**Three-jaw pneumatic gripper for robot wrists**

**Who needs it**
- Operators who load round parts into machines with robots. They run the cells and pay for the repairs.
- A dropped part or a day's wait for service costs them more than the gripper does.

**What it must do**
- Grip round parts from outside and centre them, all three jaws moving together.
- Hold 5.4 kg at 6 bar by friction alone: friction 0.1, safety factor 2, contact 25 mm ahead of the jaw faces.
- Keep hold of a 1.7 kg part if the air fails.
- At least 7 mm of travel at each jaw.
- Open or close in 0.15 s.
- Work from filtered air at 4 to 6.5 bar.

**Size and mass**
- With jaws open, within Ø110 × 85 mm, without fingers and hose fittings.
- At most 1.2 kg without fingers.

**What it must fit**
- Adapter plate: Ø52 pilot, four M5 screws from the robot side on a Ø72 circle, one 5 mm dowel.
- Air by hose to G1/8 ports, or through the plate to M5 ports.
- Existing fingers: two M5 screws 10 mm apart, with Ø8 H7 centring bores.
- The buyer's own switches for open and shut: 4 mm C-slot magnetic, M5 × 0.5 inductive, or a proximity switch on a bracket. None is supplied.

**Environment and upkeep**
- Oil mist and dust; no washing down.
- Greasing no more than once per million cycles.
- Seals changed at the bench with hand tools, without a press.

**Business**
- 500 a year.
- A premium product: life and repair come before the lowest price.
- The maker is a CNC machine shop. It has no budget for casting or moulding tools, and one fitter assembles each unit.

**Design reasoning**

**What the grip asks of the drive**

Holding 5.4 kg with friction 0.1 and a factor of 2 takes 5.4 × 9.81 × 2 / 0.1 = 1,060 N, summed over the three jaws. Holding 1.7 kg without air takes 334 N by the same sum. Contact is 25 mm ahead of the jaw faces, so each jaw also sees a tilting moment. I size each jaw for 600 N, the most it should give at 6.5 bar.

Low pressure sets the other limit. Whatever holds the part without air must still be overcome at 4 bar when the jaws open.

**Keeping hold without air**

Check valves could trap the pressure, but they leak in time and don't help if a seal fails. Springs that push the jaws shut need no air, and they add to its grip.

Two nested springs push with 520 N shut and 805 N open. A single spring of the same rate and 39 mm outside diameter, in 4.5 mm wire, needs about 3.5 active coils and is solid at 24.6 mm. The open gripper leaves 22.8 mm. Wire of 4 mm would fit, but at 805 N it would see 8 × 805 × 35 / (π × 4³) = 1,120 MPa, which is too much for a long life. The nested pair is solid at 20 and 19.5 mm, provided the ends are ground. The two must be wound opposite ways so that they can't mesh; the model doesn't give their hands yet.

**Cylinder bore**

A Ø50 bore gives 785 N at 4 bar, less than the springs' 805 N, so the jaws would not open fully. Ø56 gives 985 N. With a Ø16 rod, the closing side gives 0.6 × π/4 × (56² − 16²) = 1,357 N at 6 bar.

**From piston to jaws**

Levers are one choice. An 8 mm stroke on a 10 mm arm swings it 24° each way, and its end wanders 0.8 mm sideways. That needs a pin in a slot, with line contact where the load is highest. A wedge slides on flat faces and moves all three jaws from one piece, so I take the wedge.

Its angle is a compromise:
- **30° from the axis:** 7 mm at the jaw takes 12.1 mm of piston, which leaves the outer spring 0.4 mm above solid.
- **50°:** 1,877 N of air and spring gives 1,575 N before friction. If it loses the same share as the 40° wedge below, about 910 N is left, which is too little.
- **40°:** 9.7 mm of piston gives 8.1 mm at the jaw, or 8.0 mm once play is taken up. Grip before friction is 1,877 / tan 40° = 2,240 N. I estimate 1,300 N after friction near the shut end.

Each of the three lobes ends in a T-head that runs in a slanted groove of its jaw. The outer face pushes the jaw open and two inner ledges pull it shut. Gripping near full opening at 6.5 bar, each lobe carries (1,470 + 805) / 3 = 758 N along the axis, or 1,180 N square to the ledges. They bear on two lands 1.1 mm wide and 6.4 mm long, at about 84 MPa. That calls for case-hardened, ground steel on both sides, so wedge and jaws are 16MnCr5. A jaw tilts slightly as it grips, so the front of each ledge is relieved by 0.1 mm to keep the load off the thin ends.

**Fitting it into 85 mm**

Springs placed wholly ahead of the piston's rim would add about 16 mm and make the gripper 92 mm long. Instead, the piston is a deep cup that takes the springs, and a Ø23 neck from the cylinder floor stands inside them. The rod's bore runs through it, from height 26 to 39.

The rod carries the piston, so the piston needs no wear band. Play of 0.09 mm lets the rod tilt enough to move the piston's rim by about 0.15 mm. The rim has 0.2 mm of clearance all round, so only its X-ring touches the bore.

The plate's Ø72 circle also takes the cap screws. Their Ø8 counterbores reach Ø80, and this sets the body at Ø82.

**Guides and housing**

Steel would let the jaws run in a hardened housing. But the aluminium housing is already about 0.56 kg, and in steel it would be about 1.6 kg, over the whole allowance. Body, cap and piston are therefore 7075-T6. The body is hard anodised where the jaws slide, and three scallops save weight.

Each jaw has wings of 22.4 × 4.9 mm in a 23 × 5 mm T-slot. The grip's moment about the wings is 600 N × 42 mm = 25 N·m. At least 20 mm of wing stays guided at both ends of travel. Both ends of each wing are bevelled at 15°, so that no hard edge scrapes the coat.

**Air and switches**

The closing port feeds a Ø2.5 drilling along the cylinder wall, which opens at the cylinder floor. The opening port reaches the rear room through a Ø2 hole. M5 ports in the cap feed the same rooms from the plate. There is no cable on the gripper; the hoses go to two side ports 30° apart.

Two C-slots face pairs of magnets in the piston. Two M5 × 0.5 ports look into the first jaw's slot. Behind each slot is a flat with an M4 thread for a bracket, whose switch sees a steel cam move out with the jaw.

**Making 500 a year**

At this volume with no tooling, everything of our own is cut from bar or sheet, apart from the coiled springs. Cylinder and rod bore are fine-bored, then polished after coating. Wedge and jaws are milled, hardened and ground, so the rod has a run-out for the wheel and the grooves have R0.5 roots. The front cover is a flat laser-cut plate. Seals, screws, pins and magnets are bought, and the seals are FKM, which stands up to oil mist.

**Putting it together, and taking it apart**

1. The rod seal goes in from the cylinder side.
2. The jaws are set about 16.8 mm out, and the wedge is pushed in from the front. Its pointed heads catch the jaws' lips and draw the jaws in.
3. Cams and cover follow.
4. Springs and piston go in slack from the rear, and one M6 × 30 screw draws the piston down.
5. The cap closes the cylinder.

The M6 screw has 25 mm in the rod, while the longer spring is compressed by 21.5 mm. When the screw is undone, the springs are therefore slack before it lets go, and no press is needed.

**Check against the brief**

- **Outside grip, jaws moving together:** met by the single wedge. Centring accuracy is to be tested.
- **5.4 kg at 6 bar:** to be tested; I expect 1,300 N near shut, where the grip is weakest, against 1,060 N.
- **1.7 kg without air:** to be tested; I expect 345 N against 334 N, a thin margin. The springs' load tolerance has to be worked into it before release. Heavier work needs check valves in the ports.
- **7 mm per jaw:** met, 8.0 mm.
- **0.15 s:** to be tested; I expect about 0.13 s at 6 bar. Opening at 4 bar is slower, and its time is still to be calculated.
- **4 to 6.5 bar:** 180 N is left at full opening at 4 bar, before friction. That margin is thin too, and is to be tested once the friction of seals, guides and wedge has been summed against it.
- **Ø110 × 85 mm:** met. The cams sweep Ø98.3 with the jaws open, and the length is 76 mm over boss and sleeves.
- **1.2 kg:** met by estimate, about 1.1 kg; to be weighed.
- **Plate, air ports and fingers:** met. The cap has a Ø52 boss, four holes for M5 on Ø72 and a 5 mm dowel hole. Air enters by G1/8 or M5. Each jaw has two M5 threads 10 mm apart, with Ø8 h6 sleeves. With air through the plate, the G1/8 ports need steel plugs, which aren't supplied.
- **Switches:** all three kinds have seats; their switching points are to be tested.
- **Oil mist and dust:** FKM suits the oil. The jaw room is not sealed, so dust can reach the grease; to be tested.
- **Greasing:** 1.5 million cycles expected; to be tested.
- **Life:** open. Guide wear and spring fatigue need a calculation, then an endurance run.
- **Hand-tool service:** met. The piston seal and springs come out from the rear. The rod seal sits in a closed groove, so for that the cover and wedge must come out too.
- **500 a year:** no casting or moulding tools are needed. Whether the shop and one fitter can keep that pace depends on hours per unit, which I haven't added up.
- **Cost:** not costed. The ground grooves are the dear part.

design.py (build123d, millimetres) builds the pieces and their assembly, and ends with product, the parts list, where each made piece names the folder of its shop programs. Its other words: bodies: what moves as one, the first standing still; joins: how the copies of a body hold; joints: a tree, each at 0 in the pose drawn; stops: copies that meet at the end of a range; loops: pins that close a linkage; springs: their two ends; cables: drawn only; order: each copy with the way it comes from, and how far; show: about six seconds of the product at work; stands: false if it is held, hung or bolted down; mounted: what a wall, door or bench holds; along: threaded on before the wire is fixed; part_of: the larger machine; yearly: how many are made in a year; spec: the ratings, loads, sizes and flows of such a product; aside: pushed off its place meanwhile; drives: what moves each axis; tools: tool points with their payload.

FILE: design.py
"""Three-jaw pneumatic gripper, size 82, spring-assisted in closing.

A double-acting piston moves a three-lobed wedge. Each lobe's T-head runs in a slanted groove of a jaw.
Heights (names that end in _Z) count from the mounting face toward the jaws, with the jaws shut.
Angles count round the axis from the first jaw.
"""
from math import cos, pi, radians, sin, sqrt, tan

from build123d import *


# Outside
BODY_D = 82
CAP_T = 8
FRONT_Z = 64
NOSE_LENGTH, NOSE_DROP = 5, 1
BOSS_D, BOSS_H, BOSS_CHAMFER = 52, 3, 0.8
GROOVE_Z, GROOVE_W, GROOVE_D, GROOVE_R = 30, 3, 79.6, 0.75
EDGE = 0.3  # broken edges and the mouths of holes
LEAD = 0.5  # lead-in chamfers
JAW_ANGLES = (0, 120, 240)  # second and third jaw
SCALLOP_ANGLES = (-45, 45)  # they save weight, and lay the switch ports open
BACK_SCALLOP_ANGLE, BACK_SCALLOP_SUNK = 180, 6  # a third, in the wide bay between the other two jaws, lies that much deeper
SCALLOP_FLANK, SCALLOP_R, SCALLOP_Z, SCALLOP_BLEND = 19.5, 12.5, 34, 1.5
RIB_Z, RIB_PITCH, RIB_W, RIB_DEPTH, RIBS = 35.8, 0.8, 0.4, 0.1, 35  # the cutter's ribs in the scallops, square
FLAT_X, FLAT_Z, FLAT_END_Z = 40, 22.5, 35  # seat of a proximity switch's bracket, behind each slot
BRACKET_M, BRACKET_Z = 4, 27.5
BRACKET_THREAD = 5

# Ports for M5 x 0.5 inductive switches (IEC 60947-5-2) in the flanks of the first slot: flank, x, height, counterbore
PROBES = {"open": (-1, 20.5, 41, 7),  # the jaw's keel uncovers it at 5 mm of the stroke
          "shut": (1, 28.5, 37.5, 6.5)}  # the cam covers it only within 1 mm of shut
PROBE_M, PROBE_PITCH, PROBE_SEAT_Y, PROBE_THREAD, PROBE_SCREW = 5, 0.5, 18, 13.5, 6
PROBE_CORE, PROBE_DRILL = PROBE_M - PROBE_PITCH, PROBE_THREAD + 2 * PROBE_PITCH
LOCK_M, LOCK_L, LOCK_Y = 3, 5, 15  # in place of a nut, a nylon-tipped set screw locks each switch from the front face

# Mounting face
PCD = 72
CAP_SCREW_ANGLES = (0, 90, 180, 270)
CAP_SCREW_M, CAP_SCREW_L, CAP_SINK_D, CAP_SINK = 4, 12, 8, 4.4
CAP_THREAD = 10
MOUNT_ANGLES = (-45, 45, 135, 225)
MOUNT_M, MOUNT_THREAD = 5, 12  # blind: all four screws come through the adapter, from behind
DOWEL_ANGLE, DOWEL_D = 120, 5  # for ISO 2338 pins: one clocks the cap, the adapter's goes in behind it
DOWEL_L, DOWEL_DEPTH, DOWEL_FIT = 8, 5.5, 0.02
REAM_PILOT, REAM_ROOM = 4.8, 0.8  # the drilled hole runs on below the reamed one
NOTCH_W, NOTCH_R = 6, 38.5
NOTCH_ANGLES, KEYHOLE_ANGLES = (-15, 75), (-75, 105)  # U-notches and round notches in the cap's rim, for the switches' cables
CLIP_ANGLE, CLIP_M = NOTCH_ANGLES[0], 2.5  # thread in that notch's floor, for the user's cable clip
CLIP_THREAD = 5

# Two 4 mm C-slots for the magnetic switches, open and shut. Such a switch (SICK MZC1, Festo SMT-10M) drops in from outside,
# slides to its place, and clamps itself under the slot's lips by its own screw, which a key reaches through the slit.
SWITCH_ANGLES = (NOTCH_ANGLES[1], KEYHOLE_ANGLES[1])
C_SLOT_D, C_SLOT_SLIT, C_SLOT_END_Z = 4.25, 3, 38

# Air
PORTS = {"close": (-75, 21), "open": (-105, 16)}  # angle, height
PORT_D, PORT_PITCH, PORT_CORE = 9.728, 0.907, 8.8  # G1/8, ISO 228-1
PORT_SPOT_D, PORT_SPOT_X, PORT_FLOOR_X = 15, 40.2, 30
PORT_THREAD = 8.8  # 7 of it is full thread, for the studs of ISO 16030 fittings
JET_D, JET_Z = 2, 12.8  # from the opening port into the room behind the piston
REAR_PORTS = {"close": 15, "open": -105}
REAR_PORT_M = 5  # M5 ports, ISO 16030, flush with the mounting face: a fitting's ring, or an O-ring let into the adapter, seals on that face
REAR_PORT_THREAD, GRUB_L, GRUB_SINK = 7, 4, 1.8
DUCT_D, DUCT_R, DUCT_END_Z = 2.5, 32, 30  # drillings along the cylinder wall
DUCT_PLUG_M, DUCT_PLUG_L, DUCT_THREAD = 3, 3, 4.5
WINDOW_D, WINDOW_R, WINDOW_H = 15, 25, 2  # open the closing ducts into the cylinder
FACE_RING, FACE_CORD, FACE_RING_R, FACE_RING_DEPTH = 7, 1.5, 34.5, 1.15

# Cylinder and piston. The cylinder and the rod's bore are fine-bored, and polished after coating to Ra 0.2.
BORE_D, STROKE = 56, 9.7  # 8 at each jaw once the wedge's play is taken up
FLOOR_Z, FLOOR_R = 30.7, 0.8
NECK_D, NECK_Z = 23, 26  # the neck stands out of the cylinder's floor, and guides the rod over 13 mm
SPIGOT_D, SPIGOT_Z, SPIGOT_PLAY = 57, 12, 0.12  # the coats take 0.05 of the play
MOUTH_Z, MOUTH_CONE, MOUTH_LEAD = 13.8, 1, 0.8  # the spigot's seat runs on past the air inlet, to spare the piston seal
CAP_RING, CAP_CORD, CAP_RING_Z, CAP_RING_W, CAP_RING_ROOT = 54, 1.5, 10, 2, 54.6
CAP_RECESS_D, CAP_RECESS_R = 45, 0.8
ROD_D, ROD_PLAY, ROD_SEAT, ROD_LEAD = 16, 0.09, 5, 1.5
RELIEF_D, RELIEF_W = 15.3, 1.5  # run-out for the wheel that grinds the rod
ROD_SEAL_D, ROD_SEAL_Z, ROD_SEAL_H, ROD_SEAL_W = 20, 27.3, 3, 3.3
PISTON_PLAY, RIM_Z, RIM_T = 0.4, 13, 7.5  # the rod carries the piston, and only the X-ring touches the bore
PAD, PAD_D, VENT_W = 0.5, 38, 6  # a ring outside this diameter stops on the cap; two vents let the air inside it
CUP_D, CUP_FLOOR_Z = 44, 4.5
HUB_D, HUB_R, HUB_Z = 22, 1, NECK_Z - STROKE  # the 4 mm floor meets the hub in a radius: 80 MPa there at 6.5 bar
ROD_Z = HUB_Z - ROD_SEAT
X_RING, X_CORD, X_RING_Z, X_RING_W, X_RING_ROOT = 50.47, 2.62, 16.7, 3.3, 51.4  # AS568-136
PISTON_SCREW_M, PISTON_SINK_D, PISTON_SINK = 6, 11.5, 7.5
PISTON_SCREW_L, ROD_THREAD = 30, 27  # 25 mm of it lie in the rod, and the springs are slack after 21.5
WASHER_BORE, WASHER_D, WASHER_T = 6.7, 11, 1
KEY_D, KEY_L, KEY_X, KEY_DEPTH, KEY_PLAY = 2, 6, 5.5, 4, 0.2  # a spring pin, tight in the rod and loose in the piston, clocks the magnets
SPANNER_D, SPANNER_X, SPANNER_DEPTH = 3, 8.4, 2.5  # two holes in line with it, by which the piston is held and turned
MAGNET_D, MAGNET_H, MAGNET_R, MAGNET_PLAY, MAGNET_SPREAD = 4, 6, 22.8, 0.1, 7
MAGNET_ANGLES = tuple(a + way * MAGNET_SPREAD for a in SWITCH_ANGLES for way in (-1, 1))  # like poles forward, they give each switch about 5 mT

# Springs: wire, outside diameter, active coils, free length. Together 520 N shut and 805 N open; 4 bar pushes with 985 N.
# Chrome-silicon valve-spring wire, shot-peened and preset, which works between 530 and 850 MPa.
# Their ends are closed and ground, so they are solid at 20 and 19.5; the open jaws leave them 22.8.
SPRINGS = {"outer": (4, 39, 3, 48.5), "inner": (3, 30.2, 4.5, 54)}
SEAT_D, SEAT_Z, SEAT_R = 40, 37, 0.5
SPRING_L = SEAT_Z - CUP_FLOOR_Z

# Guides
SLOT_W, SLOT_Z = 12, 34
GUIDE_W, GUIDE_H, GUIDE_Z, GUIDE_LEAD = 23, 5, 54, 0.8  # the T-slot, its middle, and the chamfer round its mouth
GUIDE_PLAY = 0.1  # the hard coat takes 0.04 of it
ROOT_RELIEF = 0.25
ROOM_D, ROOM_Z, CAM_WAY_X = 24, 39, 28

# Wedge; its faces are placed by their distance from the middle of its rear face
WEDGE_ANGLE, WEDGE_Z, WEDGE_H, WEDGE_D = 40, 39.5, 12.5, 45
WEDGE_HUB_D, WEDGE_FILLET = 17, 4.5
HEAD_W, WEB_W = 7.6, 3
HEAD_OUT, HEAD_IN, SHOULDER = 19, 15.5, 12.5
HEAD_PLAY, SIDE_PLAY, SHOULDER_GAP = 0.1, 0.4, 0.4
HOOK_R = 0.5  # radius at the roots of the wedge's ledges and the jaw's lips; the heads' edges are chamfered as much, to clear it
LIP_GAP = WEB_W + 2 * HOOK_R + SIDE_PLAY
# A jaw tilts in its guide as it grips. The ledges are relieved from the front to a place down the slope,
# so that they bear there, clear of their own thin ends and of those of the jaw's lips.
LEDGE_RELIEF_X, LEDGE_RELIEF = 4, 0.1  # the step's edge is stoned to a shallow ramp
CATCH_X, CATCH_DEPTH, CATCH_ANGLE = 18, 2.3, 120  # a V across each lobe's rear face points its head, so that it catches the jaw's lips
TIP_LEAD = 0.8  # chamfers on that point lead it between the groove's walls
JAW_STROKE = STROKE * tan(radians(WEDGE_ANGLE))

# Jaw and its cam
JAW_X, JAW_Z, JAW_CHAMFER = 36, 71, 0.8
JAW_W, WING_H = SLOT_W - GUIDE_PLAY, GUIDE_H - GUIDE_PLAY
WING_W, JAW_TIP_X, PAD_X, STEP_Z = 22.4, 4.5, 14, 62
WING_LEAD, WING_LEAD_ANGLE = 0.3, 15  # both ends of each wing run in on a bevel, which rides up on the grease
STEP_LEAD = 2  # opens the top of the T-groove
KEEL_X, KEEL_Z = 27.5, WEDGE_Z
FINGER_M, FINGER_XS, FINGER_THREAD, FINGER_DRILL = 5, (20, 30), 9, 12.5
SLEEVE_D, SLEEVE_BORE, SLEEVE_L, SLEEVE_SEAT, SLEEVE_TIGHT = 8, 5.3, 4, 2, 0.02  # h6, for a finger's 8 H7 seat; the jaw's seat is ground tight
CAM_W, CAM_Z, CAM_CHAMFER = 11.4, 34.4, 0.8
CAM_H = GUIDE_Z - WING_H / 2 - CAM_Z
CAM_SCREW_M, CAM_SCREW_L, CAM_SCREW_X, CAM_THREAD = 2, 10, FINGER_XS[-1], 4  # reached down the outer finger hole

# Front cover
COVER_D, COVER_T, COVER_PLAY, COVER_GAP, COVER_HOLE = 45, 1.5, 0.8, 0.6, 3.6
COVER_SCREW_M, COVER_SCREW_L, COVER_PCD, COVER_THREAD = 3, 8, 36, 8
COVER_ANGLES = tuple(a + 60 for a in JAW_ANGLES)

# Plugs and labels
PLUG_D, PLUG_H, PLUG_RIBS, PLUG_RIB_D, PLUG_THREAD = 16, 5.7, 10, 0.6, 5.5
LABEL_L, LABEL_W, LABEL_R, LABEL_T = 26, 16, 2, 0.15
LABEL_ANGLE, LABEL_Z = -39.5, 20

ROLL = 56

# ISO metric coarse threads and their clearance holes
PITCH = {2: 0.4, 2.5: 0.45, 3: 0.5, 4: 0.7, 5: 0.8, 6: 1}
CORE = {2: 1.6, 2.5: 2.05, 3: 2.5, 4: 3.3, 5: 4.2, 6: 5}
CLEAR = {2: 2.4, 3: 3.4, 4: 4.5, 5: 5.5, 6: 6.4}

R = BODY_D / 2
UP = (Align.CENTER, Align.CENTER, Align.MIN)
DOWN = (Align.CENTER, Align.CENTER, Align.MAX)
OUTWARD = (Align.MIN, Align.CENTER, Align.MIN)


def polar(r, angle):
    return r * cos(radians(angle)), r * sin(radians(angle))


def front(r, angles, z):
    """Places on a face that looks toward the jaws."""
    return [Pos(*polar(r, a), z) for a in angles]


def rear(r, angles, z):
    """Places on a face that looks toward the robot."""
    return [place * Rot(180, 0, 0) for place in front(r, angles, z)]


def side(x, angle, z):
    """A place on the outside, with its z pointing away from the axis."""
    return Rot(0, 0, angle) * Pos(x, 0, z) * Rot(0, 90, 0)


def ramp(distance, z=0):
    """A slanted face of the wedge whose rear face lies at z; x runs down the slope."""
    return Pos(0, 0, z) * Rot(0, 90 - WEDGE_ANGLE, 0) * Pos(0, 0, distance)


def drill_depth(m, thread):
    return thread + 3 * PITCH[m]


def hole(d, depth, lead=EDGE):
    """A hole with a chamfered mouth at each current location."""
    Cylinder(d / 2, depth, align=DOWN, mode=Mode.SUBTRACT)
    if lead:
        Cone(d / 2, d / 2 + lead, lead, align=DOWN, mode=Mode.SUBTRACT)


def tapped(m, thread, depth=None, lead=EDGE / 2):
    hole(m, thread, lead)
    hole(CORE[m], depth or drill_depth(m, thread), 0)


def turned(profile):
    """Revolves (radius, height) corners about z; a third size rounds its corner."""
    with BuildSketch(Plane.XZ) as section:
        Polygon(*[corner[:2] for corner in profile], align=None)
        for r, z, radius in (corner for corner in profile if len(corner) == 3):
            fillet(section.vertices().sort_by_distance((r, z, 0))[0], radius)
    revolve(section.sketch, Axis.Z)


def scallop_room(deeper, height, blend=0):
    """What a scallop takes away: a rounded square corner that opens toward x."""
    size = 4 * SCALLOP_R
    with BuildPart() as room:
        with BuildSketch():
            with Locations(((SCALLOP_FLANK + size / 2) / cos(pi / 4), 0)):
                RectangleRounded(size + 2 * deeper, size + 2 * deeper, SCALLOP_R + deeper, rotation=45)
        extrude(amount=height)
        if blend:
            fillet(room.edges().group_by(Axis.Z)[0], blend)
    return room.part


def flare(x, width):
    """Outline of the chamfers that open a slot of that width, from x outward."""
    half = width / 2
    return [(x - half, 0), (x + half, -width), (x + half, width)]


def slot_mouth():
    """What the chamfers take away round the end of a slot that opens toward x."""
    tip = R - GUIDE_LEAD - GUIDE_H / 2
    with BuildPart() as mouth:
        turned([(tip, GUIDE_Z), (tip + GUIDE_H, GUIDE_Z - GUIDE_H), (tip + GUIDE_H, GUIDE_Z + GUIDE_H)])
        with BuildSketch():
            Polygon(*flare(sqrt(R**2 - (GUIDE_W / 2)**2) - GUIDE_LEAD, GUIDE_W), align=None)
        extrude(amount=FRONT_Z, mode=Mode.INTERSECT)
        with BuildSketch(Plane.XY.offset(FLAT_END_Z)):
            Polygon(*flare(FLAT_X, SLOT_W), align=None)
        extrude(amount=FRONT_Z)
    return mouth.part


BODY_OUTSIDE = [
    (R - EDGE, CAP_T), (R, CAP_T + EDGE), (R, GROOVE_Z - EDGE), (R - EDGE, GROOVE_Z), (GROOVE_D / 2, GROOVE_Z, GROOVE_R),
    (GROOVE_D / 2, GROOVE_Z + GROOVE_W, GROOVE_R), (R - EDGE, GROOVE_Z + GROOVE_W), (R, GROOVE_Z + GROOVE_W + EDGE),
    (R, FRONT_Z - NOSE_LENGTH), (R - NOSE_DROP, FRONT_Z)]
BODY_INSIDE = [
    (COVER_D / 2, FRONT_Z), (COVER_D / 2, FRONT_Z - COVER_T), (ROOM_D / 2, FRONT_Z - COVER_T), (ROOM_D / 2, ROOM_Z),
    (ROD_D / 2 + LEAD, ROOM_Z), (ROD_D / 2, ROOM_Z - LEAD),
    (ROD_D / 2, ROD_SEAL_Z + ROD_SEAL_W), (ROD_SEAL_D / 2, ROD_SEAL_Z + ROD_SEAL_W), (ROD_SEAL_D / 2, ROD_SEAL_Z), (ROD_D / 2, ROD_SEAL_Z),
    (ROD_D / 2, NECK_Z + EDGE), (ROD_D / 2 + EDGE, NECK_Z), (NECK_D / 2 - LEAD, NECK_Z), (NECK_D / 2, NECK_Z + LEAD),
    (NECK_D / 2, SEAT_Z, SEAT_R), (SEAT_D / 2, SEAT_Z, SEAT_R), (SEAT_D / 2, FLOOR_Z),
    (BORE_D / 2, FLOOR_Z, FLOOR_R), (BORE_D / 2, MOUTH_Z + MOUTH_CONE),
    (SPIGOT_D / 2, MOUTH_Z), (SPIGOT_D / 2, CAP_T + MOUTH_LEAD), (SPIGOT_D / 2 + EDGE, CAP_T)]
SCALLOPS = [*[Rot(0, 0, a) for a in SCALLOP_ANGLES], Rot(0, 0, BACK_SCALLOP_ANGLE) * Pos(-BACK_SCALLOP_SUNK, 0, 0)]
CLOSING_DUCTS = (PORTS["close"][0], REAR_PORTS["close"])
PROBE_SEATS = [Pos(x, flank * PROBE_SEAT_Y, z) * Rot(-flank * 90, 0, 0) for flank, x, z, _ in PROBES.values()]
LOCK_TOPS = [(x, flank * LOCK_Y, z + PROBE_M / 2 + LOCK_L) for flank, x, z, _ in PROBES.values()]


def make_body():
    scallop, rib_groove, mouth = scallop_room(0, FRONT_Z, SCALLOP_BLEND), scallop_room(RIB_DEPTH, RIB_W), slot_mouth()
    with BuildPart() as body:
        turned(BODY_OUTSIDE + BODY_INSIDE)
        # Jaw slots, their T-slots, the deeper ways of the cams, the bracket seats, and the chamfers round the slots' ends
        for angle in JAW_ANGLES:
            with Locations(Rot(0, 0, angle)):
                with Locations((0, 0, ROOM_Z)):
                    Box(BODY_D, SLOT_W, FRONT_Z, align=OUTWARD, mode=Mode.SUBTRACT)
                with Locations((0, 0, GUIDE_Z - GUIDE_H / 2)):
                    Box(BODY_D, GUIDE_W, GUIDE_H, align=OUTWARD, mode=Mode.SUBTRACT)
                with Locations((0, 0, GUIDE_Z - GUIDE_H / 2 - ROOT_RELIEF)):
                    Box(BODY_D, SLOT_W + 2 * ROOT_RELIEF, GUIDE_H + 2 * ROOT_RELIEF, align=OUTWARD, mode=Mode.SUBTRACT)
                with Locations((CAM_WAY_X, 0, SLOT_Z)):
                    Box(R, SLOT_W, ROOM_Z - SLOT_Z, align=OUTWARD, mode=Mode.SUBTRACT)
                    Cylinder(SLOT_W / 2, ROOM_Z - SLOT_Z, align=UP, mode=Mode.SUBTRACT)
                with Locations((FLAT_X, 0, FLAT_Z)):
                    Box(R, R, FLAT_END_Z - FLAT_Z, align=OUTWARD, mode=Mode.SUBTRACT)
                add(mouth, mode=Mode.SUBTRACT)
        with Locations(*[side(FLAT_X, a, BRACKET_Z) for a in JAW_ANGLES]):
            tapped(BRACKET_M, BRACKET_THREAD)
        with Locations(*front(COVER_PCD / 2, COVER_ANGLES, FRONT_Z - COVER_T)):
            tapped(COVER_SCREW_M, COVER_THREAD)
        # Holes of the rear face
        with Locations(*rear(PCD / 2, CAP_SCREW_ANGLES, CAP_T)):
            tapped(CAP_SCREW_M, CAP_THREAD)
        with Locations(*rear(PCD / 2, MOUNT_ANGLES, CAP_T)):
            tapped(MOUNT_M, MOUNT_THREAD)
        with Locations(*rear(PCD / 2, [DOWEL_ANGLE], CAP_T)):
            hole(DOWEL_D - DOWEL_FIT, DOWEL_DEPTH)
            hole(REAM_PILOT, DOWEL_DEPTH + REAM_ROOM, 0)
        with Locations(*rear(NOTCH_R, [CLIP_ANGLE], CAP_T)):
            tapped(CLIP_M, CLIP_THREAD)
        # C-slots: a bore, and the slit that opens it
        with Locations(*rear(NOTCH_R, SWITCH_ANGLES, CAP_T)):
            hole(C_SLOT_D, C_SLOT_END_Z - CAP_T, 0)
        with BuildSketch(*[side(NOTCH_R, a, CAP_T) for a in SWITCH_ANGLES]):
            SlotOverall(2 * (C_SLOT_END_Z - CAP_T - LEAD), C_SLOT_SLIT)
        extrude(amount=NOTCH_W, mode=Mode.SUBTRACT)
        # Ports and air ducts
        with Locations(*[side(PORT_SPOT_X, *port) for port in PORTS.values()]):
            Cylinder(PORT_SPOT_D / 2, R - PORT_SPOT_X + 1, align=UP, mode=Mode.SUBTRACT)
            hole(PORT_D, PORT_THREAD)
            hole(PORT_CORE, PORT_SPOT_X - PORT_FLOOR_X, 0)
        with Locations(side(PORT_FLOOR_X, PORTS["open"][0], JET_Z)):
            hole(JET_D, PORT_FLOOR_X - BORE_D / 2 + 1, 0)
        with Locations(*rear(DUCT_R, CLOSING_DUCTS, CAP_T)):
            hole(DUCT_D, DUCT_END_Z - CAP_T, 0)
        with Locations(*rear(WINDOW_R, CLOSING_DUCTS, FLOOR_Z - WINDOW_H)):
            hole(WINDOW_D, WINDOW_H, 0)
        with Locations(*rear(DUCT_R, [PORTS["close"][0]], CAP_T)):
            hole(DUCT_PLUG_M, DUCT_THREAD, EDGE / 2)
        with Locations(*rear(DUCT_R, [REAR_PORTS["open"]], CAP_T)):
            hole(DUCT_D, PORTS["open"][1] - CAP_T, 0)
        with Locations(*rear(FACE_RING_R, REAR_PORTS.values(), CAP_T)):
            hole(FACE_RING + 2 * FACE_CORD, FACE_RING_DEPTH, 0)
        # Switch ports, and the holes of their lock screws
        for seat, (*_, bore) in zip(PROBE_SEATS, PROBES.values()):
            with Locations(seat):
                Cylinder(bore / 2, R, align=UP, mode=Mode.SUBTRACT)
                hole(PROBE_M, PROBE_THREAD, EDGE / 2)
                hole(PROBE_CORE, PROBE_DRILL, 0)
        for x, y, z in LOCK_TOPS:
            with Locations((x, y, FRONT_Z)):
                hole(CLEAR[LOCK_M], FRONT_Z - z)
            with Locations((x, y, z)):
                hole(LOCK_M, LOCK_L + PROBE_M / 2, 0)
        # Scallops and their ribbed walls
        with Locations(*[at * Pos(0, 0, SCALLOP_Z) for at in SCALLOPS]):
            add(scallop, mode=Mode.SUBTRACT)
        with Locations(*[at * Pos(0, 0, RIB_Z + k * RIB_PITCH) for at in SCALLOPS for k in range(RIBS)]):
            add(rib_groove, mode=Mode.SUBTRACT)
    return body.part


SPIGOT_R = (SPIGOT_D - SPIGOT_PLAY) / 2
CAP_PROFILE = [
    (0, -BOSS_H), (BOSS_D / 2 - BOSS_CHAMFER, -BOSS_H), (BOSS_D / 2, BOSS_CHAMFER - BOSS_H), (BOSS_D / 2, 0),
    (R - EDGE, 0), (R, EDGE), (R, CAP_T - EDGE), (R - EDGE, CAP_T), (SPIGOT_R, CAP_T),
    (SPIGOT_R, CAP_RING_Z - CAP_RING_W / 2), (CAP_RING_ROOT / 2, CAP_RING_Z - CAP_RING_W / 2),
    (CAP_RING_ROOT / 2, CAP_RING_Z + CAP_RING_W / 2), (SPIGOT_R, CAP_RING_Z + CAP_RING_W / 2),
    (SPIGOT_R, SPIGOT_Z - EDGE), (SPIGOT_R - EDGE, SPIGOT_Z),
    (CAP_RECESS_D / 2 + LEAD, SPIGOT_Z), (CAP_RECESS_D / 2, SPIGOT_Z - LEAD), (CAP_RECESS_D / 2, 0, CAP_RECESS_R), (0, 0)]


def make_rear_cap():
    with BuildPart() as cap:
        turned(CAP_PROFILE)
        with Locations(*rear(PCD / 2, CAP_SCREW_ANGLES, 0)):
            hole(CAP_SINK_D, CAP_SINK, 0)
            hole(CLEAR[CAP_SCREW_M], CAP_T, 0)
        with Locations(*rear(PCD / 2, MOUNT_ANGLES, 0)):
            hole(CLEAR[MOUNT_M], CAP_T)
        with Locations(*rear(PCD / 2, [DOWEL_ANGLE], 0)):
            hole(DOWEL_D + DOWEL_FIT, CAP_T)
        with Locations(*rear(PCD / 2, REAR_PORTS.values(), 0)):
            tapped(REAR_PORT_M, REAR_PORT_THREAD, CAP_T)
        with Locations(*rear(NOTCH_R, NOTCH_ANGLES + KEYHOLE_ANGLES, 0)):
            hole(NOTCH_W, CAP_T, 0)
        with Locations(*[Rot(0, 0, a) * Pos(NOTCH_R, 0, 0) for a in NOTCH_ANGLES]):
            Box(NOTCH_W, NOTCH_W, CAP_T, align=OUTWARD, mode=Mode.SUBTRACT)
    return cap.part


PISTON_R = (BORE_D - PISTON_PLAY) / 2
RIM_FRONT_Z = RIM_Z + RIM_T
PISTON_PROFILE = [
    (PISTON_SINK_D / 2 + EDGE, PAD), (PAD_D / 2 - PAD, PAD), (PAD_D / 2, 0), (CUP_D / 2 - LEAD, 0), (CUP_D / 2, LEAD), (CUP_D / 2, RIM_Z),
    (PISTON_R - EDGE, RIM_Z), (PISTON_R, RIM_Z + EDGE),
    (PISTON_R, X_RING_Z - X_RING_W / 2), (X_RING_ROOT / 2, X_RING_Z - X_RING_W / 2),
    (X_RING_ROOT / 2, X_RING_Z + X_RING_W / 2), (PISTON_R, X_RING_Z + X_RING_W / 2),
    (PISTON_R, RIM_FRONT_Z - LEAD), (PISTON_R - LEAD, RIM_FRONT_Z), (SEAT_D / 2 + EDGE, RIM_FRONT_Z), (SEAT_D / 2, RIM_FRONT_Z - EDGE),
    (SEAT_D / 2, CUP_FLOOR_Z, SEAT_R), (HUB_D / 2, CUP_FLOOR_Z, HUB_R), (HUB_D / 2, HUB_Z),
    (ROD_D / 2 + LEAD, HUB_Z), (ROD_D / 2, HUB_Z - LEAD), (ROD_D / 2, ROD_Z), (CLEAR[PISTON_SCREW_M] / 2, ROD_Z),
    (CLEAR[PISTON_SCREW_M] / 2, PISTON_SINK), (PISTON_SINK_D / 2, PISTON_SINK), (PISTON_SINK_D / 2, PAD + EDGE)]
KEY_SOCKET = KEY_L - KEY_DEPTH + EDGE


def make_piston():
    with BuildPart() as piston:
        turned(PISTON_PROFILE)
        Box(BORE_D, VENT_W, PAD, align=UP, mode=Mode.SUBTRACT)
        with Locations(*rear(SPANNER_X, (0, 180), PAD)):
            hole(SPANNER_D, SPANNER_DEPTH, 0)
        with Locations(*front(MAGNET_R, MAGNET_ANGLES, RIM_FRONT_Z)):
            hole(MAGNET_D + MAGNET_PLAY, MAGNET_H, 0)
        with Locations((KEY_X, 0, ROD_Z)):
            hole(KEY_D + KEY_PLAY, KEY_SOCKET)
    return piston.part


ROD_R, ROD_L = (ROD_D - ROD_PLAY) / 2, WEDGE_Z - ROD_Z


def head_point():
    """What is taken off the rear face of the lobe along x, to point its head."""
    half = CATCH_DEPTH * tan(radians(CATCH_ANGLE / 2))
    with BuildPart() as cut:
        with BuildSketch(Plane.XZ):
            Polygon((CATCH_X - half, 0), (CATCH_X + half, 0), (CATCH_X, CATCH_DEPTH), align=None)
        extrude(amount=HEAD_W, both=True)
        with BuildSketch(Plane.YZ.offset(CATCH_X)):
            with Locations((-HEAD_W / 2, 0), (HEAD_W / 2, 0)):
                RegularPolygon(TIP_LEAD, 4)
        extrude(amount=WEDGE_D / 2)
    return cut.part


def flank_grooves():
    """What leaves a T-head on a lobe whose slope runs along x: a groove in each flank, wider where the ledge is relieved."""
    with BuildPart() as cut:
        for end, ledge in ((WEDGE_D, HEAD_IN), (LEDGE_RELIEF_X, HEAD_IN + LEDGE_RELIEF)):
            with BuildSketch(Plane.YZ.offset(end)) as section:
                with Locations((WEB_W / 2, SHOULDER)):
                    Rectangle(WEDGE_HUB_D, ledge - SHOULDER, align=(Align.MIN, Align.MIN))
                fillet(section.vertices().sort_by_distance((WEB_W / 2, ledge, 0))[0], HOOK_R)
                with Locations((HEAD_W / 2, HEAD_IN)):
                    RegularPolygon(HOOK_R, 4)
            extrude(amount=-WEDGE_D - end)
        mirror(about=Plane.XZ)
    return cut.part


def make_wedge():
    """Origin: the middle of the lobes' rear face."""
    point_cut, grooves = head_point(), flank_grooves()
    with BuildPart() as wedge:
        # Hub and three lobes
        with BuildSketch() as star:
            Circle(WEDGE_HUB_D / 2)
            with PolarLocations(0, len(JAW_ANGLES)):
                Rectangle(WEDGE_D, HEAD_W, align=(Align.MIN, Align.CENTER))
            fillet([v for v in star.vertices() if Vector(v).length < WEDGE_HUB_D], WEDGE_FILLET)
            Circle(WEDGE_D / 2, mode=Mode.INTERSECT)
        extrude(amount=WEDGE_H)
        # Slanted faces, the grooves that leave a T-head on each lobe, and the relief of its ledges
        for angle in JAW_ANGLES:
            with Locations(Rot(0, 0, angle) * ramp(HEAD_OUT)):
                Box(2 * WEDGE_D, WEDGE_HUB_D, WEDGE_D, align=UP, mode=Mode.SUBTRACT)
            with Locations(Rot(0, 0, angle) * ramp(0)):
                add(grooves, mode=Mode.SUBTRACT)
        with PolarLocations(0, len(JAW_ANGLES)):
            add(point_cut, mode=Mode.SUBTRACT)
        # Rod, with a lead-in for its seal
        turned([(0, 0), (0, -ROD_L), (ROD_R - LEAD, -ROD_L), (ROD_R, ROD_LEAD - ROD_L),
                (ROD_R, -RELIEF_W), (RELIEF_D / 2, -RELIEF_W), (RELIEF_D / 2, 0)])
        with Locations(*rear(0, [0], -ROD_L)):
            tapped(PISTON_SCREW_M, ROD_THREAD)
        with Locations(*rear(KEY_X, [0], -ROD_L)):
            hole(KEY_D, KEY_DEPTH)
    return wedge.part


# The jaw's heights, from the middle of its wings
JAW_TOP, JAW_STEP, JAW_KEEL, JAW_RAMP = JAW_Z - GUIDE_Z, STEP_Z - GUIDE_Z, KEEL_Z - GUIDE_Z, WEDGE_Z - GUIDE_Z
WING_TIP_X = JAW_TIP_X + (WING_W - JAW_W) / 2 * tan(radians(30))
WING_OUTLINE = [(JAW_X, WING_W / 2), (JAW_X, -WING_W / 2), (WING_TIP_X, -WING_W / 2), (JAW_TIP_X, -JAW_W / 2), (JAW_TIP_X, JAW_W / 2), (WING_TIP_X, WING_W / 2)]
WING_RUN = WING_LEAD / tan(radians(WING_LEAD_ANGLE))
WING_LIP, WING_NOSE = WING_H / 2 - WING_LEAD, WING_H / 2 - WING_LEAD - (WING_TIP_X - JAW_TIP_X) * tan(radians(WING_LEAD_ANGLE))
WING_SIDE = [(JAW_X, WING_LIP), (JAW_X - WING_RUN, WING_H / 2), (WING_TIP_X + WING_RUN, WING_H / 2), (JAW_TIP_X, WING_NOSE)]
MOUTH, LEDGE, GROOVE_FLOOR = SHOULDER + SHOULDER_GAP, HEAD_IN - HEAD_PLAY / 2, HEAD_OUT + HEAD_PLAY / 2


def head_way():
    """The room behind a jaw's lips, along x, with the radii at their roots."""
    with BuildPart() as room:
        Box(2 * WEDGE_D, HEAD_W + SIDE_PLAY, GROOVE_FLOOR - LEDGE, align=UP)
        fillet(room.edges().filter_by(Axis.X).group_by(Axis.Z)[0], HOOK_R)
    return room.part


def make_jaw():
    """Origin: on the gripper's axis, level with the middle of the wings."""
    head_room = head_way()
    with BuildPart() as jaw:
        # Wings, mitred to clear the other jaws, and bevelled at both ends
        with BuildSketch():
            Polygon(*WING_OUTLINE, align=None)
        extrude(amount=WING_H / 2, both=True)
        with BuildSketch(Plane.XZ):
            Polygon(*WING_SIDE, *[(x, -z) for x, z in reversed(WING_SIDE)], align=None)
        extrude(amount=WING_W, both=True, mode=Mode.INTERSECT)
        # Finger pad, the step that runs under the cover, and the keel
        with BuildSketch(Plane.XZ):
            Polygon((JAW_TIP_X, JAW_KEEL), (KEEL_X, JAW_KEEL), (KEEL_X, -WING_H / 2), (JAW_X, -WING_H / 2), (JAW_X, JAW_TOP), (PAD_X, JAW_TOP),
                    (PAD_X, JAW_STEP), (JAW_TIP_X + STEP_LEAD, JAW_STEP), (JAW_TIP_X, JAW_STEP - STEP_LEAD), align=None)
        extrude(amount=JAW_W / 2, both=True)
        chamfer(jaw.edges().group_by(Axis.Z)[-1], JAW_CHAMFER)
        with BuildSketch(Plane.XY.offset(WING_H / 2)):
            with Locations((JAW_X, -JAW_W / 2), (JAW_X, JAW_W / 2)):
                RegularPolygon(JAW_CHAMFER, 4)
        extrude(amount=JAW_TOP, mode=Mode.SUBTRACT)
        # Slanted face with the T-groove for the wedge
        with Locations(ramp(MOUTH, JAW_RAMP)):
            Box(2 * WEDGE_D, WEDGE_D, WEDGE_D, align=DOWN, mode=Mode.SUBTRACT)
            Box(2 * WEDGE_D, LIP_GAP, GROOVE_FLOOR - MOUTH, align=UP, mode=Mode.SUBTRACT)
        with Locations(ramp(LEDGE, JAW_RAMP)):
            add(head_room, mode=Mode.SUBTRACT)
        with Locations(*[(x, 0, JAW_TOP) for x in FINGER_XS]):
            hole(SLEEVE_D - SLEEVE_TIGHT, SLEEVE_SEAT)
            tapped(FINGER_M, FINGER_THREAD, FINGER_DRILL, 0)
        with Locations((CAM_SCREW_X, 0, JAW_TOP)):
            hole(CLEAR[CAM_SCREW_M], JAW_TOP + WING_H / 2, 0)
    return jaw.part


def make_switch_cam():
    """Closes the slot behind its jaw, as the target for the user's proximity switch. Origin: on the screw's axis, in the rear face."""
    with BuildPart() as cam:
        with BuildSketch():
            with Locations((KEEL_X - CAM_SCREW_X, 0)):
                Rectangle(R, CAM_W, align=(Align.MIN, Align.CENTER))
            with Locations((-CAM_SCREW_X, 0)):
                Circle(R, mode=Mode.INTERSECT)
        extrude(amount=CAM_H)
        chamfer(cam.edges().group_by(Axis.Z)[-1].filter_by(GeomType.CIRCLE), CAM_CHAMFER)
        with Locations((0, 0, CAM_H)):
            tapped(CAM_SCREW_M, CAM_THREAD)
    return cam.part


def make_front_cover():
    with BuildPart() as cover:
        with BuildSketch():
            Circle((COVER_D - COVER_PLAY) / 2)
            with PolarLocations(PAD_X - COVER_GAP, len(JAW_ANGLES)):
                Rectangle(COVER_D, SLOT_W + 2 * COVER_GAP, align=(Align.MIN, Align.CENTER), mode=Mode.SUBTRACT)
            with Locations(*[polar(COVER_PCD / 2, a) for a in COVER_ANGLES]):
                Circle(COVER_HOLE / 2, mode=Mode.SUBTRACT)
        extrude(amount=COVER_T)
    return cover.part


def make_centring_sleeve():
    with BuildPart() as sleeve:
        Cylinder(SLEEVE_D / 2, SLEEVE_L, align=UP)
        chamfer(sleeve.edges().filter_by(GeomType.CIRCLE), EDGE)
        Hole(SLEEVE_BORE / 2)
    return sleeve.part


def tube(bore, outside, length):
    with BuildPart() as part:
        Cylinder(outside / 2, length, align=UP)
        Hole(bore / 2)
    return part.part


def make_outer_spring():
    wire, outside = SPRINGS["outer"][:2]
    return tube(outside - 2 * wire, outside, SPRING_L)


def make_inner_spring():
    wire, outside = SPRINGS["inner"][:2]
    return tube(outside - 2 * wire, outside, SPRING_L)


# Bought parts


def hex_socket(across, depth, z):
    with BuildSketch(Plane.XY.offset(z)) as socket:
        RegularPolygon(across / 2, 6, major_radius=False)
    extrude(socket.sketch, -depth, mode=Mode.SUBTRACT)


def shank(m, length):
    tip = min(0.12 * m, 0.6)
    turned([(0, 0), (0, -length), (m / 2 - tip, -length), (m / 2, tip - length), (m / 2, 0)])


def make_cap_screw(m, length):
    """ISO 4762"""
    head, key = {2: (3.8, 1.5), 4: (7, 3), 6: (10, 5)}[m]
    with BuildPart() as screw:
        Cylinder(head / 2, m, align=UP)
        chamfer(screw.edges().sort_by(Axis.Z)[-1], m / 10)
        shank(m, length)
        hex_socket(key, 0.55 * m, m)
    return screw.part


def make_button_screw(length):
    """ISO 7380, M3"""
    with BuildPart() as screw:
        with BuildSketch(Plane.XZ):
            with BuildLine():
                Polyline((1.3, 1.65), (0, 1.65), (0, 0), (2.85, 0), (2.85, 0.25))
                RadiusArc((2.85, 0.25), (1.3, 1.65), -3)
            make_face()
        revolve(axis=Axis.Z)
        shank(3, length)
        hex_socket(2, 1, 1.65)
    return screw.part


def make_set_screw(m, length):
    """ISO 4026"""
    with BuildPart() as screw:
        shank(m, length)
        hex_socket(m / 2, 0.39 * length, 0)
    return screw.part


def make_pin(d, length):
    with BuildPart() as pin:
        Cylinder(d / 2, length, align=UP)
        chamfer(pin.edges().filter_by(GeomType.CIRCLE), min(d, length) / 10)
    return pin.part


def make_o_ring(bore, cord):
    with BuildPart() as ring:
        Torus((bore + cord) / 2, cord / 2)
    return ring.part


def make_piston_seal():
    """An X-ring, stretched onto the root of its groove."""
    lobe = X_CORD / 5
    with BuildPart() as ring:
        with BuildSketch(Plane.XZ):
            with Locations(((X_RING_ROOT + X_CORD) / 2 - 0.15, 0)):
                Rectangle(X_CORD - lobe, X_CORD - lobe)
                with GridLocations(X_CORD - 2 * lobe, X_CORD - 2 * lobe, 2, 2):
                    Circle(lobe)
        revolve(axis=Axis.Z)
    return ring.part


def make_rod_seal():
    """A U-ring whose lips face z = 0 and spread a little beyond rod and groove."""
    inner, outer, spread = ROD_D / 2, ROD_SEAL_D / 2, 0.25
    with BuildPart() as ring:
        turned([(inner - spread, 0), (inner + 0.4, 0), ((inner + outer) / 2, ROD_SEAL_H / 2), (outer - 0.4, 0), (outer + spread, 0),
                (outer, ROD_SEAL_H / 2), (outer, ROD_SEAL_H), (inner, ROD_SEAL_H), (inner, ROD_SEAL_H / 2)])
    return ring.part


def make_shipping_plug():
    """Origin: the face that seats on the port."""
    collar = R - PORT_SPOT_X
    with BuildPart() as plug:
        with Locations((0, 0, collar)):
            Cylinder(PLUG_D / 2, PLUG_H, align=UP)
            chamfer(plug.edges().sort_by(Axis.Z)[-1], EDGE)
            with PolarLocations(PLUG_D / 2 - PLUG_RIB_D / 6, PLUG_RIBS):
                Cylinder(PLUG_RIB_D / 2, PLUG_H - LEAD, align=UP)
        Cylinder((PORT_SPOT_D - 1) / 2, collar, align=UP)
        shank(PORT_D, PLUG_THREAD)
        with Locations(*rear(0, [0], -PLUG_THREAD)):
            hole(PORT_D - 3, PLUG_THREAD + PLUG_H - 1, 0)
    return plug.part


def make_side_label():
    """Wrapped round the body, toward x."""
    with BuildPart() as label:
        with BuildSketch(Plane.YZ):
            RectangleRounded(BODY_D * sin(LABEL_L / BODY_D), LABEL_W, LABEL_R)
        extrude(amount=BODY_D)
        Cylinder(R + LABEL_T, 2 * LABEL_W, rotation=(0, 0, 180), mode=Mode.INTERSECT)
        Cylinder(R, 2 * LABEL_W, rotation=(0, 0, 180), mode=Mode.SUBTRACT)
    return label.part


def make_boss_label():
    with BuildPart() as label:
        with BuildSketch():
            RectangleRounded(LABEL_L, LABEL_W, LABEL_R)
        extrude(amount=LABEL_T)
    return label.part

POSE = Location(Plane((0, 0, R), (0, -cos(radians(ROLL)), sin(radians(ROLL))), (-1, 0, 0)))
JAWS = [POSE * Rot(0, 0, a) for a in JAW_ANGLES]

if __name__ == "__main__":
    jaw, switch_cam, sleeve, plug = make_jaw(), make_switch_cam(), make_centring_sleeve(), make_shipping_plug()
    cap_screw, cam_screw = make_cap_screw(CAP_SCREW_M, CAP_SCREW_L), make_cap_screw(CAM_SCREW_M, CAM_SCREW_L)
    cover_screw = make_button_screw(COVER_SCREW_L)
    grub_screw, probe_screw = make_set_screw(REAR_PORT_M, GRUB_L), make_set_screw(PROBE_M, PROBE_SCREW)
    lock_screw = make_set_screw(LOCK_M, LOCK_L)
    face_ring, magnet = make_o_ring(FACE_RING, FACE_CORD), make_pin(MAGNET_D, MAGNET_H)
    assembly = Compound(children=[
        POSE * make_body(),  # Body-1
        POSE * make_rear_cap(),  # Rear cap-1
        POSE * make_piston(),  # Piston-1
        POSE * Pos(0, 0, WEDGE_Z) * make_wedge(),  # Wedge-1
        *[at * Pos(0, 0, GUIDE_Z) * jaw for at in JAWS],  # Jaw
        *[at * Pos(CAM_SCREW_X, 0, CAM_Z) * switch_cam for at in JAWS],  # Switch cam
        *[at * Pos(CAM_SCREW_X, 0, JAW_Z - FINGER_DRILL) * cam_screw for at in JAWS],  # Cam screw
        *[at * Pos(x, 0, JAW_Z - SLEEVE_SEAT) * sleeve for at in JAWS for x in FINGER_XS],  # Centring sleeve
        POSE * Pos(0, 0, FRONT_Z - COVER_T) * make_front_cover(),  # Front cover-1
        *[POSE * at * cover_screw for at in front(COVER_PCD / 2, COVER_ANGLES, FRONT_Z)],  # Cover screw
        POSE * Pos(0, 0, CUP_FLOOR_Z) * make_outer_spring(),  # Outer spring-1
        POSE * Pos(0, 0, CUP_FLOOR_Z) * make_inner_spring(),  # Inner spring-1
        POSE * Pos(0, 0, X_RING_Z) * make_piston_seal(),  # Piston seal-1
        POSE * Pos(0, 0, ROD_SEAL_Z + ROD_SEAL_W - ROD_SEAL_H) * make_rod_seal(),  # Rod seal-1
        POSE * Pos(0, 0, CAP_RING_Z) * make_o_ring(CAP_RING, CAP_CORD),  # Cap O-ring-1
        *[POSE * at * face_ring for at in front(FACE_RING_R, REAR_PORTS.values(), CAP_T + FACE_RING_DEPTH / 2)],  # Passage O-ring
        POSE * Pos(0, 0, PISTON_SINK - WASHER_T) * tube(WASHER_BORE, WASHER_D, WASHER_T),  # Sealing washer-1
        POSE * rear(0, [0], PISTON_SINK - WASHER_T)[0] * make_cap_screw(PISTON_SCREW_M, PISTON_SCREW_L),  # Piston screw-1
        POSE * Pos(KEY_X, 0, ROD_Z + KEY_DEPTH - KEY_L) * make_pin(KEY_D, KEY_L),  # Spring pin-1
        *[POSE * at * magnet for at in front(MAGNET_R, MAGNET_ANGLES, RIM_FRONT_Z - MAGNET_H)],  # Magnet
        *[POSE * at * cap_screw for at in rear(PCD / 2, CAP_SCREW_ANGLES, CAP_SINK)],  # Cap screw
        POSE * front(PCD / 2, [DOWEL_ANGLE], CAP_T + DOWEL_DEPTH - DOWEL_L)[0] * make_pin(DOWEL_D, DOWEL_L),  # Dowel-1
        *[POSE * at * grub_screw for at in rear(PCD / 2, REAR_PORTS.values(), GRUB_SINK)],  # Rear port screw
        POSE * rear(DUCT_R, [PORTS["close"][0]], CAP_T + LEAD)[0] * make_set_screw(DUCT_PLUG_M, DUCT_PLUG_L),  # Duct screw-1
        *[POSE * at * Pos(0, 0, -LEAD) * probe_screw for at in PROBE_SEATS],  # Switch port screw
        *[POSE * Pos(*at) * lock_screw for at in LOCK_TOPS],  # Switch lock screw
        *[POSE * side(PORT_SPOT_X, *port) * plug for port in PORTS.values()],  # Shipping plug
        POSE * Rot(0, 0, LABEL_ANGLE) * Pos(0, 0, LABEL_Z) * make_side_label(),  # Side label-1
        POSE * Pos(0, 0, -BOSS_H - LABEL_T) * make_boss_label(),  # Boss label-1
    ])


def point(x, y, z, frame=POSE):
    return [round(v, 4) for v in (frame * Pos(x, y, z)).position]


def way(x, y, z, frame=POSE):
    return [round(v, 6) for v in (frame * Pos(x, y, z)).position - frame.position]


def copies(name, count):
    return [f"{name}-{k + 1}" for k in range(count)]


def jaw_sleeves(k):
    return [f"Centring sleeve-{2 * k - 1}", f"Centring sleeve-{2 * k}"]


FORWARD, BACKWARD = way(0, 0, 1), way(0, 0, -1)
NUMBERED_JAWS = list(enumerate(JAWS, 1))
SLOPE = (-sin(radians(WEDGE_ANGLE)), 0, cos(radians(WEDGE_ANGLE)))
HEAD_MIDDLE = tuple((ramp((HEAD_IN + HEAD_OUT) / 2, WEDGE_Z) * Pos(WEDGE_H / 2, 0, 0)).position)
JAW_ASIDE = 16.8  # how far out the jaws stand to take the wedge; 0.6 more or less will do
BAR, MOST_BAR = 6, 6.5
FINGER_L = 25  # how far ahead of the jaws the grip is rated
GRIP, MOST_GRIP = 490, 600  # N at each jaw, closing: about mid-stroke at 6 bar, and at most; the springs alone give 115 or more
AIR_WAY = 1.5  # the narrowest passage that still opens or shuts the jaws in 0.13 s
MAGNETS = copies("Magnet", len(MAGNET_ANGLES))
THRUST = round(BAR / 10 * pi / 4 * (BORE_D**2 - ROD_D**2))  # N, closing, by air alone

product = {
    "name": "Three-jaw pneumatic gripper, size 82",
    "yearly": 500,
    "pieces": {
        "Body": {"folder": "body", "material": "aluminium 7075-T6", "finish": "#77705f anodised aluminium"},
        "Rear cap": {"folder": "rear_cap", "material": "aluminium 7075-T6", "finish": "#141416 anodised aluminium"},
        "Piston": {"folder": "piston", "material": "aluminium 7075-T6", "finish": "#77705f anodised aluminium"},
        "Wedge": {"folder": "wedge", "material": "case-hardening steel 16MnCr5", "finish": "steel"},
        "Jaw": {"folder": "jaw", "material": "case-hardening steel 16MnCr5", "finish": "#7d776b steel"},
        "Switch cam": {"folder": "switch_cam", "material": "free-cutting steel 11SMnPb30", "finish": "#151517 blackened steel"},
        "Centring sleeve": {"folder": "centring_sleeve", "material": "case-hardening steel 16MnCr5", "finish": "steel"},
        "Front cover": {"folder": "front_cover", "material": "stainless steel 304", "finish": "stainless steel"},
        "Outer spring": {"folder": "outer_spring", "material": "spring steel", "finish": "steel"},
        "Inner spring": {"folder": "inner_spring", "material": "spring steel", "finish": "steel"},
        "Piston seal": {"bought": f"X-ring seal {X_RING} x {X_CORD} FKM", "material": "rubber FKM", "finish": "black rubber"},
        "Rod seal": {"bought": f"U-ring rod seal {ROD_D} x {ROD_SEAL_D} x {ROD_SEAL_H} FKM", "material": "rubber FKM", "finish": "black rubber"},
        "Cap O-ring": {"bought": f"ORING {CAP_RING}x{CAP_CORD}", "material": "rubber FKM"},
        "Passage O-ring": {"bought": f"ORING {FACE_RING}x{FACE_CORD}", "material": "rubber FKM"},
        "Sealing washer": {"bought": f"bonded sealing washer {WASHER_BORE} x {WASHER_D} x {WASHER_T}", "material": "steel", "finish": "zinc steel", "grams": 0.5},
        "Piston screw": {"bought": f"ISO4762 M{PISTON_SCREW_M}x{PISTON_SCREW_L}"},
        "Cap screw": {"bought": f"ISO4762 M{CAP_SCREW_M}x{CAP_SCREW_L}", "finish": "blackened steel"},
        "Cam screw": {"bought": f"ISO4762 M{CAM_SCREW_M}x{CAM_SCREW_L}", "finish": "blackened steel"},
        "Cover screw": {"bought": f"ISO7380 M{COVER_SCREW_M}x{COVER_SCREW_L}"},
        "Rear port screw": {"bought": f"ISO4026 M{REAR_PORT_M}x{GRUB_L}", "finish": "blackened steel"},
        "Duct screw": {"bought": f"ISO4026 M{DUCT_PLUG_M}x{DUCT_PLUG_L}"},
        "Switch port screw": {"bought": f"fine-thread set screw M{PROBE_M} x {PROBE_PITCH} x {PROBE_SCREW}", "material": "steel", "finish": "blackened steel",
                              "threads": [{"male": True, "d": PROBE_M, "pitch": PROBE_PITCH, "from": [0, 0, 0], "to": [0, 0, -PROBE_SCREW]}]},
        "Switch lock screw": {"bought": f"nylon-tipped set screw M{LOCK_M} x {LOCK_L}", "material": "steel", "finish": "blackened steel",
                              "threads": [{"male": True, "d": LOCK_M, "pitch": PITCH[LOCK_M], "from": [0, 0, 0], "to": [0, 0, -LOCK_L]}]},
        "Dowel": {"bought": f"ISO2338 {DOWEL_D}x{DOWEL_L}"},
        "Spring pin": {"bought": f"spring pin ISO 8752 {KEY_D} x {KEY_L}", "material": "spring steel", "finish": "steel", "grams": 0.1},
        "Magnet": {"bought": f"MAGNET {MAGNET_D}x{MAGNET_H}"},
        "Shipping plug": {"bought": "threaded shipping plug G1/8", "material": "LDPE", "finish": "#f0282d plastic", "grams": 1.2,
                          "threads": [{"male": True, "d": PORT_D, "pitch": PORT_PITCH, "from": [0, 0, 0], "to": [0, 0, -PLUG_THREAD]}]},
        "Side label": {"bought": f"self-adhesive polyester label {LABEL_L} x {LABEL_W}", "material": "PET", "finish": "white plastic", "grams": 0.1},
        "Boss label": {"bought": f"self-adhesive polyester label {LABEL_L} x {LABEL_W}", "material": "PET", "finish": "white plastic", "grams": 0.1},
    },
    "bodies": {
        "housing": ["Body-1", "Rear cap-1"],
        "piston": ["Piston-1", "Wedge-1", "Piston seal-1", "Sealing washer-1", "Piston screw-1", "Spring pin-1", *MAGNETS],
        **{f"jaw {k}": [f"Jaw-{k}", f"Switch cam-{k}", f"Cam screw-{k}", *jaw_sleeves(k)] for k, _ in NUMBERED_JAWS},
    },
    "joins": [
        *[[name, f"Jaw-{k}", "press"] for k, _ in NUMBERED_JAWS for name in jaw_sleeves(k)],
        *[[name, "Piston-1", "glue"] for name in MAGNETS],
        ["Spring pin-1", "Wedge-1", "press"],
        ["Dowel-1", "Body-1", "press"],
        ["Side label-1", "Body-1", "glue"],
        ["Boss label-1", "Rear cap-1", "glue"],
        # Anaerobic sealant shuts and locks the set screws; thread locker holds the screws that are shaken.
        ["Duct screw-1", "Body-1", "glue"],
        *[[name, "Rear cap-1", "glue"] for name in copies("Rear port screw", 2)],
        *[[name, "Body-1", "glue"] for name in copies("Switch port screw", 2) + copies("Cover screw", 3) + copies("Cap screw", 4)],
        *[[f"Cam screw-{k}", f"Switch cam-{k}", "glue"] for k, _ in NUMBERED_JAWS],
        ["Piston screw-1", "Wedge-1", "glue"],
    ],
    "joints": [
        {"name": "piston", "type": "slide", "on": "housing", "moves": "piston", "at": point(0, 0, X_RING_Z), "axis": FORWARD, "range": [0, STROKE]},
        *[{"name": f"jaw {k}", "type": "slide", "on": "housing", "moves": f"jaw {k}", "at": point(KEEL_X, 0, GUIDE_Z, at), "axis": way(1, 0, 0, at),
           "range": [0, round(JAW_STROKE, 2)]} for k, at in NUMBERED_JAWS],
    ],
    "loops": [{"between": [f"jaw {k}", "piston"], "type": "slot", "at": point(*HEAD_MIDDLE, at), "axis": way(0, 1, 0, at), "along": way(*SLOPE, at)}
              for k, at in NUMBERED_JAWS],
    "stops": [
        {"joint": "piston", "at": 0, "between": ["Piston-1", "Rear cap-1"]},
        {"joint": "piston", "at": STROKE, "between": ["Piston-1", "Body-1"]},
    ],
    "springs": [{"copy": name, "from": ["piston", point(0, 0, CUP_FLOOR_Z)], "to": ["housing", point(0, 0, SEAT_Z)]}
                for name in ("Outer spring-1", "Inner spring-1")],
    "drives": [{"joint": "piston", "by": ["Body-1", "Piston-1"], "rated": THRUST, "peak": round(THRUST * MOST_BAR / BAR), "speed": 100}],
    "tools": [{"on": "Jaw-1", "at": point(0, 0, JAW_Z + FINGER_L), "payload_kg": 5.4}],  # all three jaws share it
    # Supply: filtered air, 4 to 6.5 bar, 46 cm3 a cycle, from a 5/2 valve on the robot to the two G1/8 ports or the two M5 rear ports;
    # with the rear ports in use, steel G1/8 blanking plugs take the place of the shipping plugs. It has no electric part.
    # The payload is rated at 6 bar. Without air the springs grip with 345 N or more, which is rated for 1.7 kg (friction 0.1, safety 2);
    # for heavier work, pilot-operated check valves in the ports keep the pressure if a hose bursts or the stop button dumps the air.
    "cables": [],
    "order": [
        # Guides, wings, T-grooves and heads are packed with lithium EP grease, which is renewed at the slots' ends every 1.5 million cycles;
        # bores, rod and seals get pneumatic grease.
        {"put": ["Body-1"]},
        {"put": ["Rod seal-1"], "from": BACKWARD, "travel": 30},
        {"put": ["Duct screw-1", "Dowel-1"], "from": BACKWARD, "travel": 12},
        *[{"put": [name], "from": way(0, 0, 1, POSE * at), "travel": 35} for name, at in zip(copies("Switch port screw", 2), PROBE_SEATS)],
        {"put": copies("Switch lock screw", 2), "from": FORWARD, "travel": 30},
        *[step for k, at in NUMBERED_JAWS for step in (
            {"group": f"jaw set {k}", "steps": [
                {"put": [f"Jaw-{k}"]},
                {"put": jaw_sleeves(k), "from": FORWARD, "travel": 6}]},
            {"put": [f"@jaw set {k}"], "from": way(1, 0, 0, at), "travel": 40})],
        {"group": "wedge set", "steps": [
            {"put": ["Wedge-1"]},
            {"put": ["Spring pin-1"], "from": BACKWARD, "travel": 8}]},
        # The jaws lie loose, half out of their slots, and the wedge is pushed straight home. Its rod is 9 mm into its bore when the pointed heads
        # drop behind the jaws' lips; from there they draw the jaws in, as they do at work.
        {"put": ["@wedge set"], "from": FORWARD, "travel": 55,
         "aside": {name: way(JAW_ASIDE, 0, 0, at) for k, at in NUMBERED_JAWS for name in (f"Jaw-{k}", *jaw_sleeves(k))}},
        *[{"put": [f"Switch cam-{k}"], "from": way(1, 0, 0, at), "travel": 20} for k, at in NUMBERED_JAWS],
        {"put": copies("Cam screw", 3), "from": FORWARD, "travel": 30},
        {"put": ["Front cover-1"], "from": FORWARD, "travel": 15},
        {"put": copies("Cover screw", 3), "from": FORWARD, "travel": 15},
        # Springs and piston go in slack, and the screw then has four threads in the rod. It draws the piston down, with no press, while a pin spanner
        # holds that in line with the first jaw; the rod is 3 mm into its seat before the spring pin meets its socket. Undone, it lets the springs go first.
        {"put": ["Inner spring-1", "Outer spring-1"], "from": BACKWARD, "travel": 35},
        {"group": "piston set", "steps": [
            {"put": ["Piston-1"]},
            {"put": ["Piston seal-1"], "from": FORWARD, "travel": 10},
            {"put": MAGNETS, "from": FORWARD, "travel": 10}]},
        {"put": ["@piston set"], "from": BACKWARD, "travel": 30},
        {"put": ["Sealing washer-1"], "from": BACKWARD, "travel": 15},
        {"put": ["Piston screw-1"], "from": BACKWARD, "travel": 45},
        {"put": copies("Passage O-ring", 2), "from": BACKWARD, "travel": 12},
        {"group": "cap set", "steps": [
            {"put": ["Rear cap-1"]},
            {"put": ["Cap O-ring-1"], "from": FORWARD, "travel": 8},
            {"put": copies("Rear port screw", 2), "from": BACKWARD, "travel": 10}]},
        {"put": ["@cap set"], "from": BACKWARD, "travel": 20},
        {"put": copies("Cap screw", 4), "from": BACKWARD, "travel": 25},
        *[{"put": [name], "from": way(*polar(1, angle), 0), "travel": 15} for name, (angle, _) in zip(copies("Shipping plug", 2), PORTS.values())],
        {"put": ["Side label-1"], "from": way(*polar(1, LABEL_ANGLE), 0), "travel": 10},
        {"put": ["Boss label-1"], "from": BACKWARD, "travel": 10},
    ],
    "show": [
        {"move": {"piston": STROKE}, "seconds": 1.2},
        {"move": {"piston": STROKE / 3}, "seconds": 1},
        {"move": {"piston": STROKE}, "seconds": 1},
        {"move": {"piston": 0}, "seconds": 1.2},
        {"move": {"piston": STROKE}, "seconds": 0.8},
        {"move": {"piston": 0}, "seconds": 0.8},
    ],
    "stands": False,
    "mounted": ["Rear cap-1"],  # it bears on the adapter, whose four screws pass through it into the body
    "part_of": "robot arm",
    "spec": {
        "grams": 1000,
        "mates": [["Body-1", "G1/8"], ["Body-1", f"M{MOUNT_M}"], ["Rear cap-1", f"PCD {PCD}"], ["Rear cap-1", f"M{REAR_PORT_M}"], ["Jaw-1", f"M{FINGER_M}"]],
        "work": [{"drive": "piston", "by": "fluid", "out": "jaw 1", "travel": round(JAW_STROKE, 1), "newtons": GRIP, "rated": THRUST}],
        "loads": [{"in": "Body-1", "bar": MOST_BAR},
                  *[{"on": f"Jaw-{k}", "newtons": MOST_GRIP, "way": way(1, 0, 0, at), "at": point(sum(FINGER_XS) / 2, 0, JAW_Z + FINGER_L, at)}
                    for k, at in NUMBERED_JAWS]],
        "flows": [
            {"of": "air", "bar": BAR, "bore": AIR_WAY, "in": point(0, 0, 1, POSE * side(PORT_FLOOR_X, *PORTS["close"])),
             "out": point(BORE_D / 2 - 3, 0, FLOOR_Z - 2)},
            {"of": "air", "bar": BAR, "bore": AIR_WAY, "in": point(0, 0, 1, POSE * side(PORT_FLOOR_X, *PORTS["open"])),
             "out": point(BORE_D / 2 - 3, 0, RIM_Z + 2), "open": {"piston": STROKE}}],
    },
}
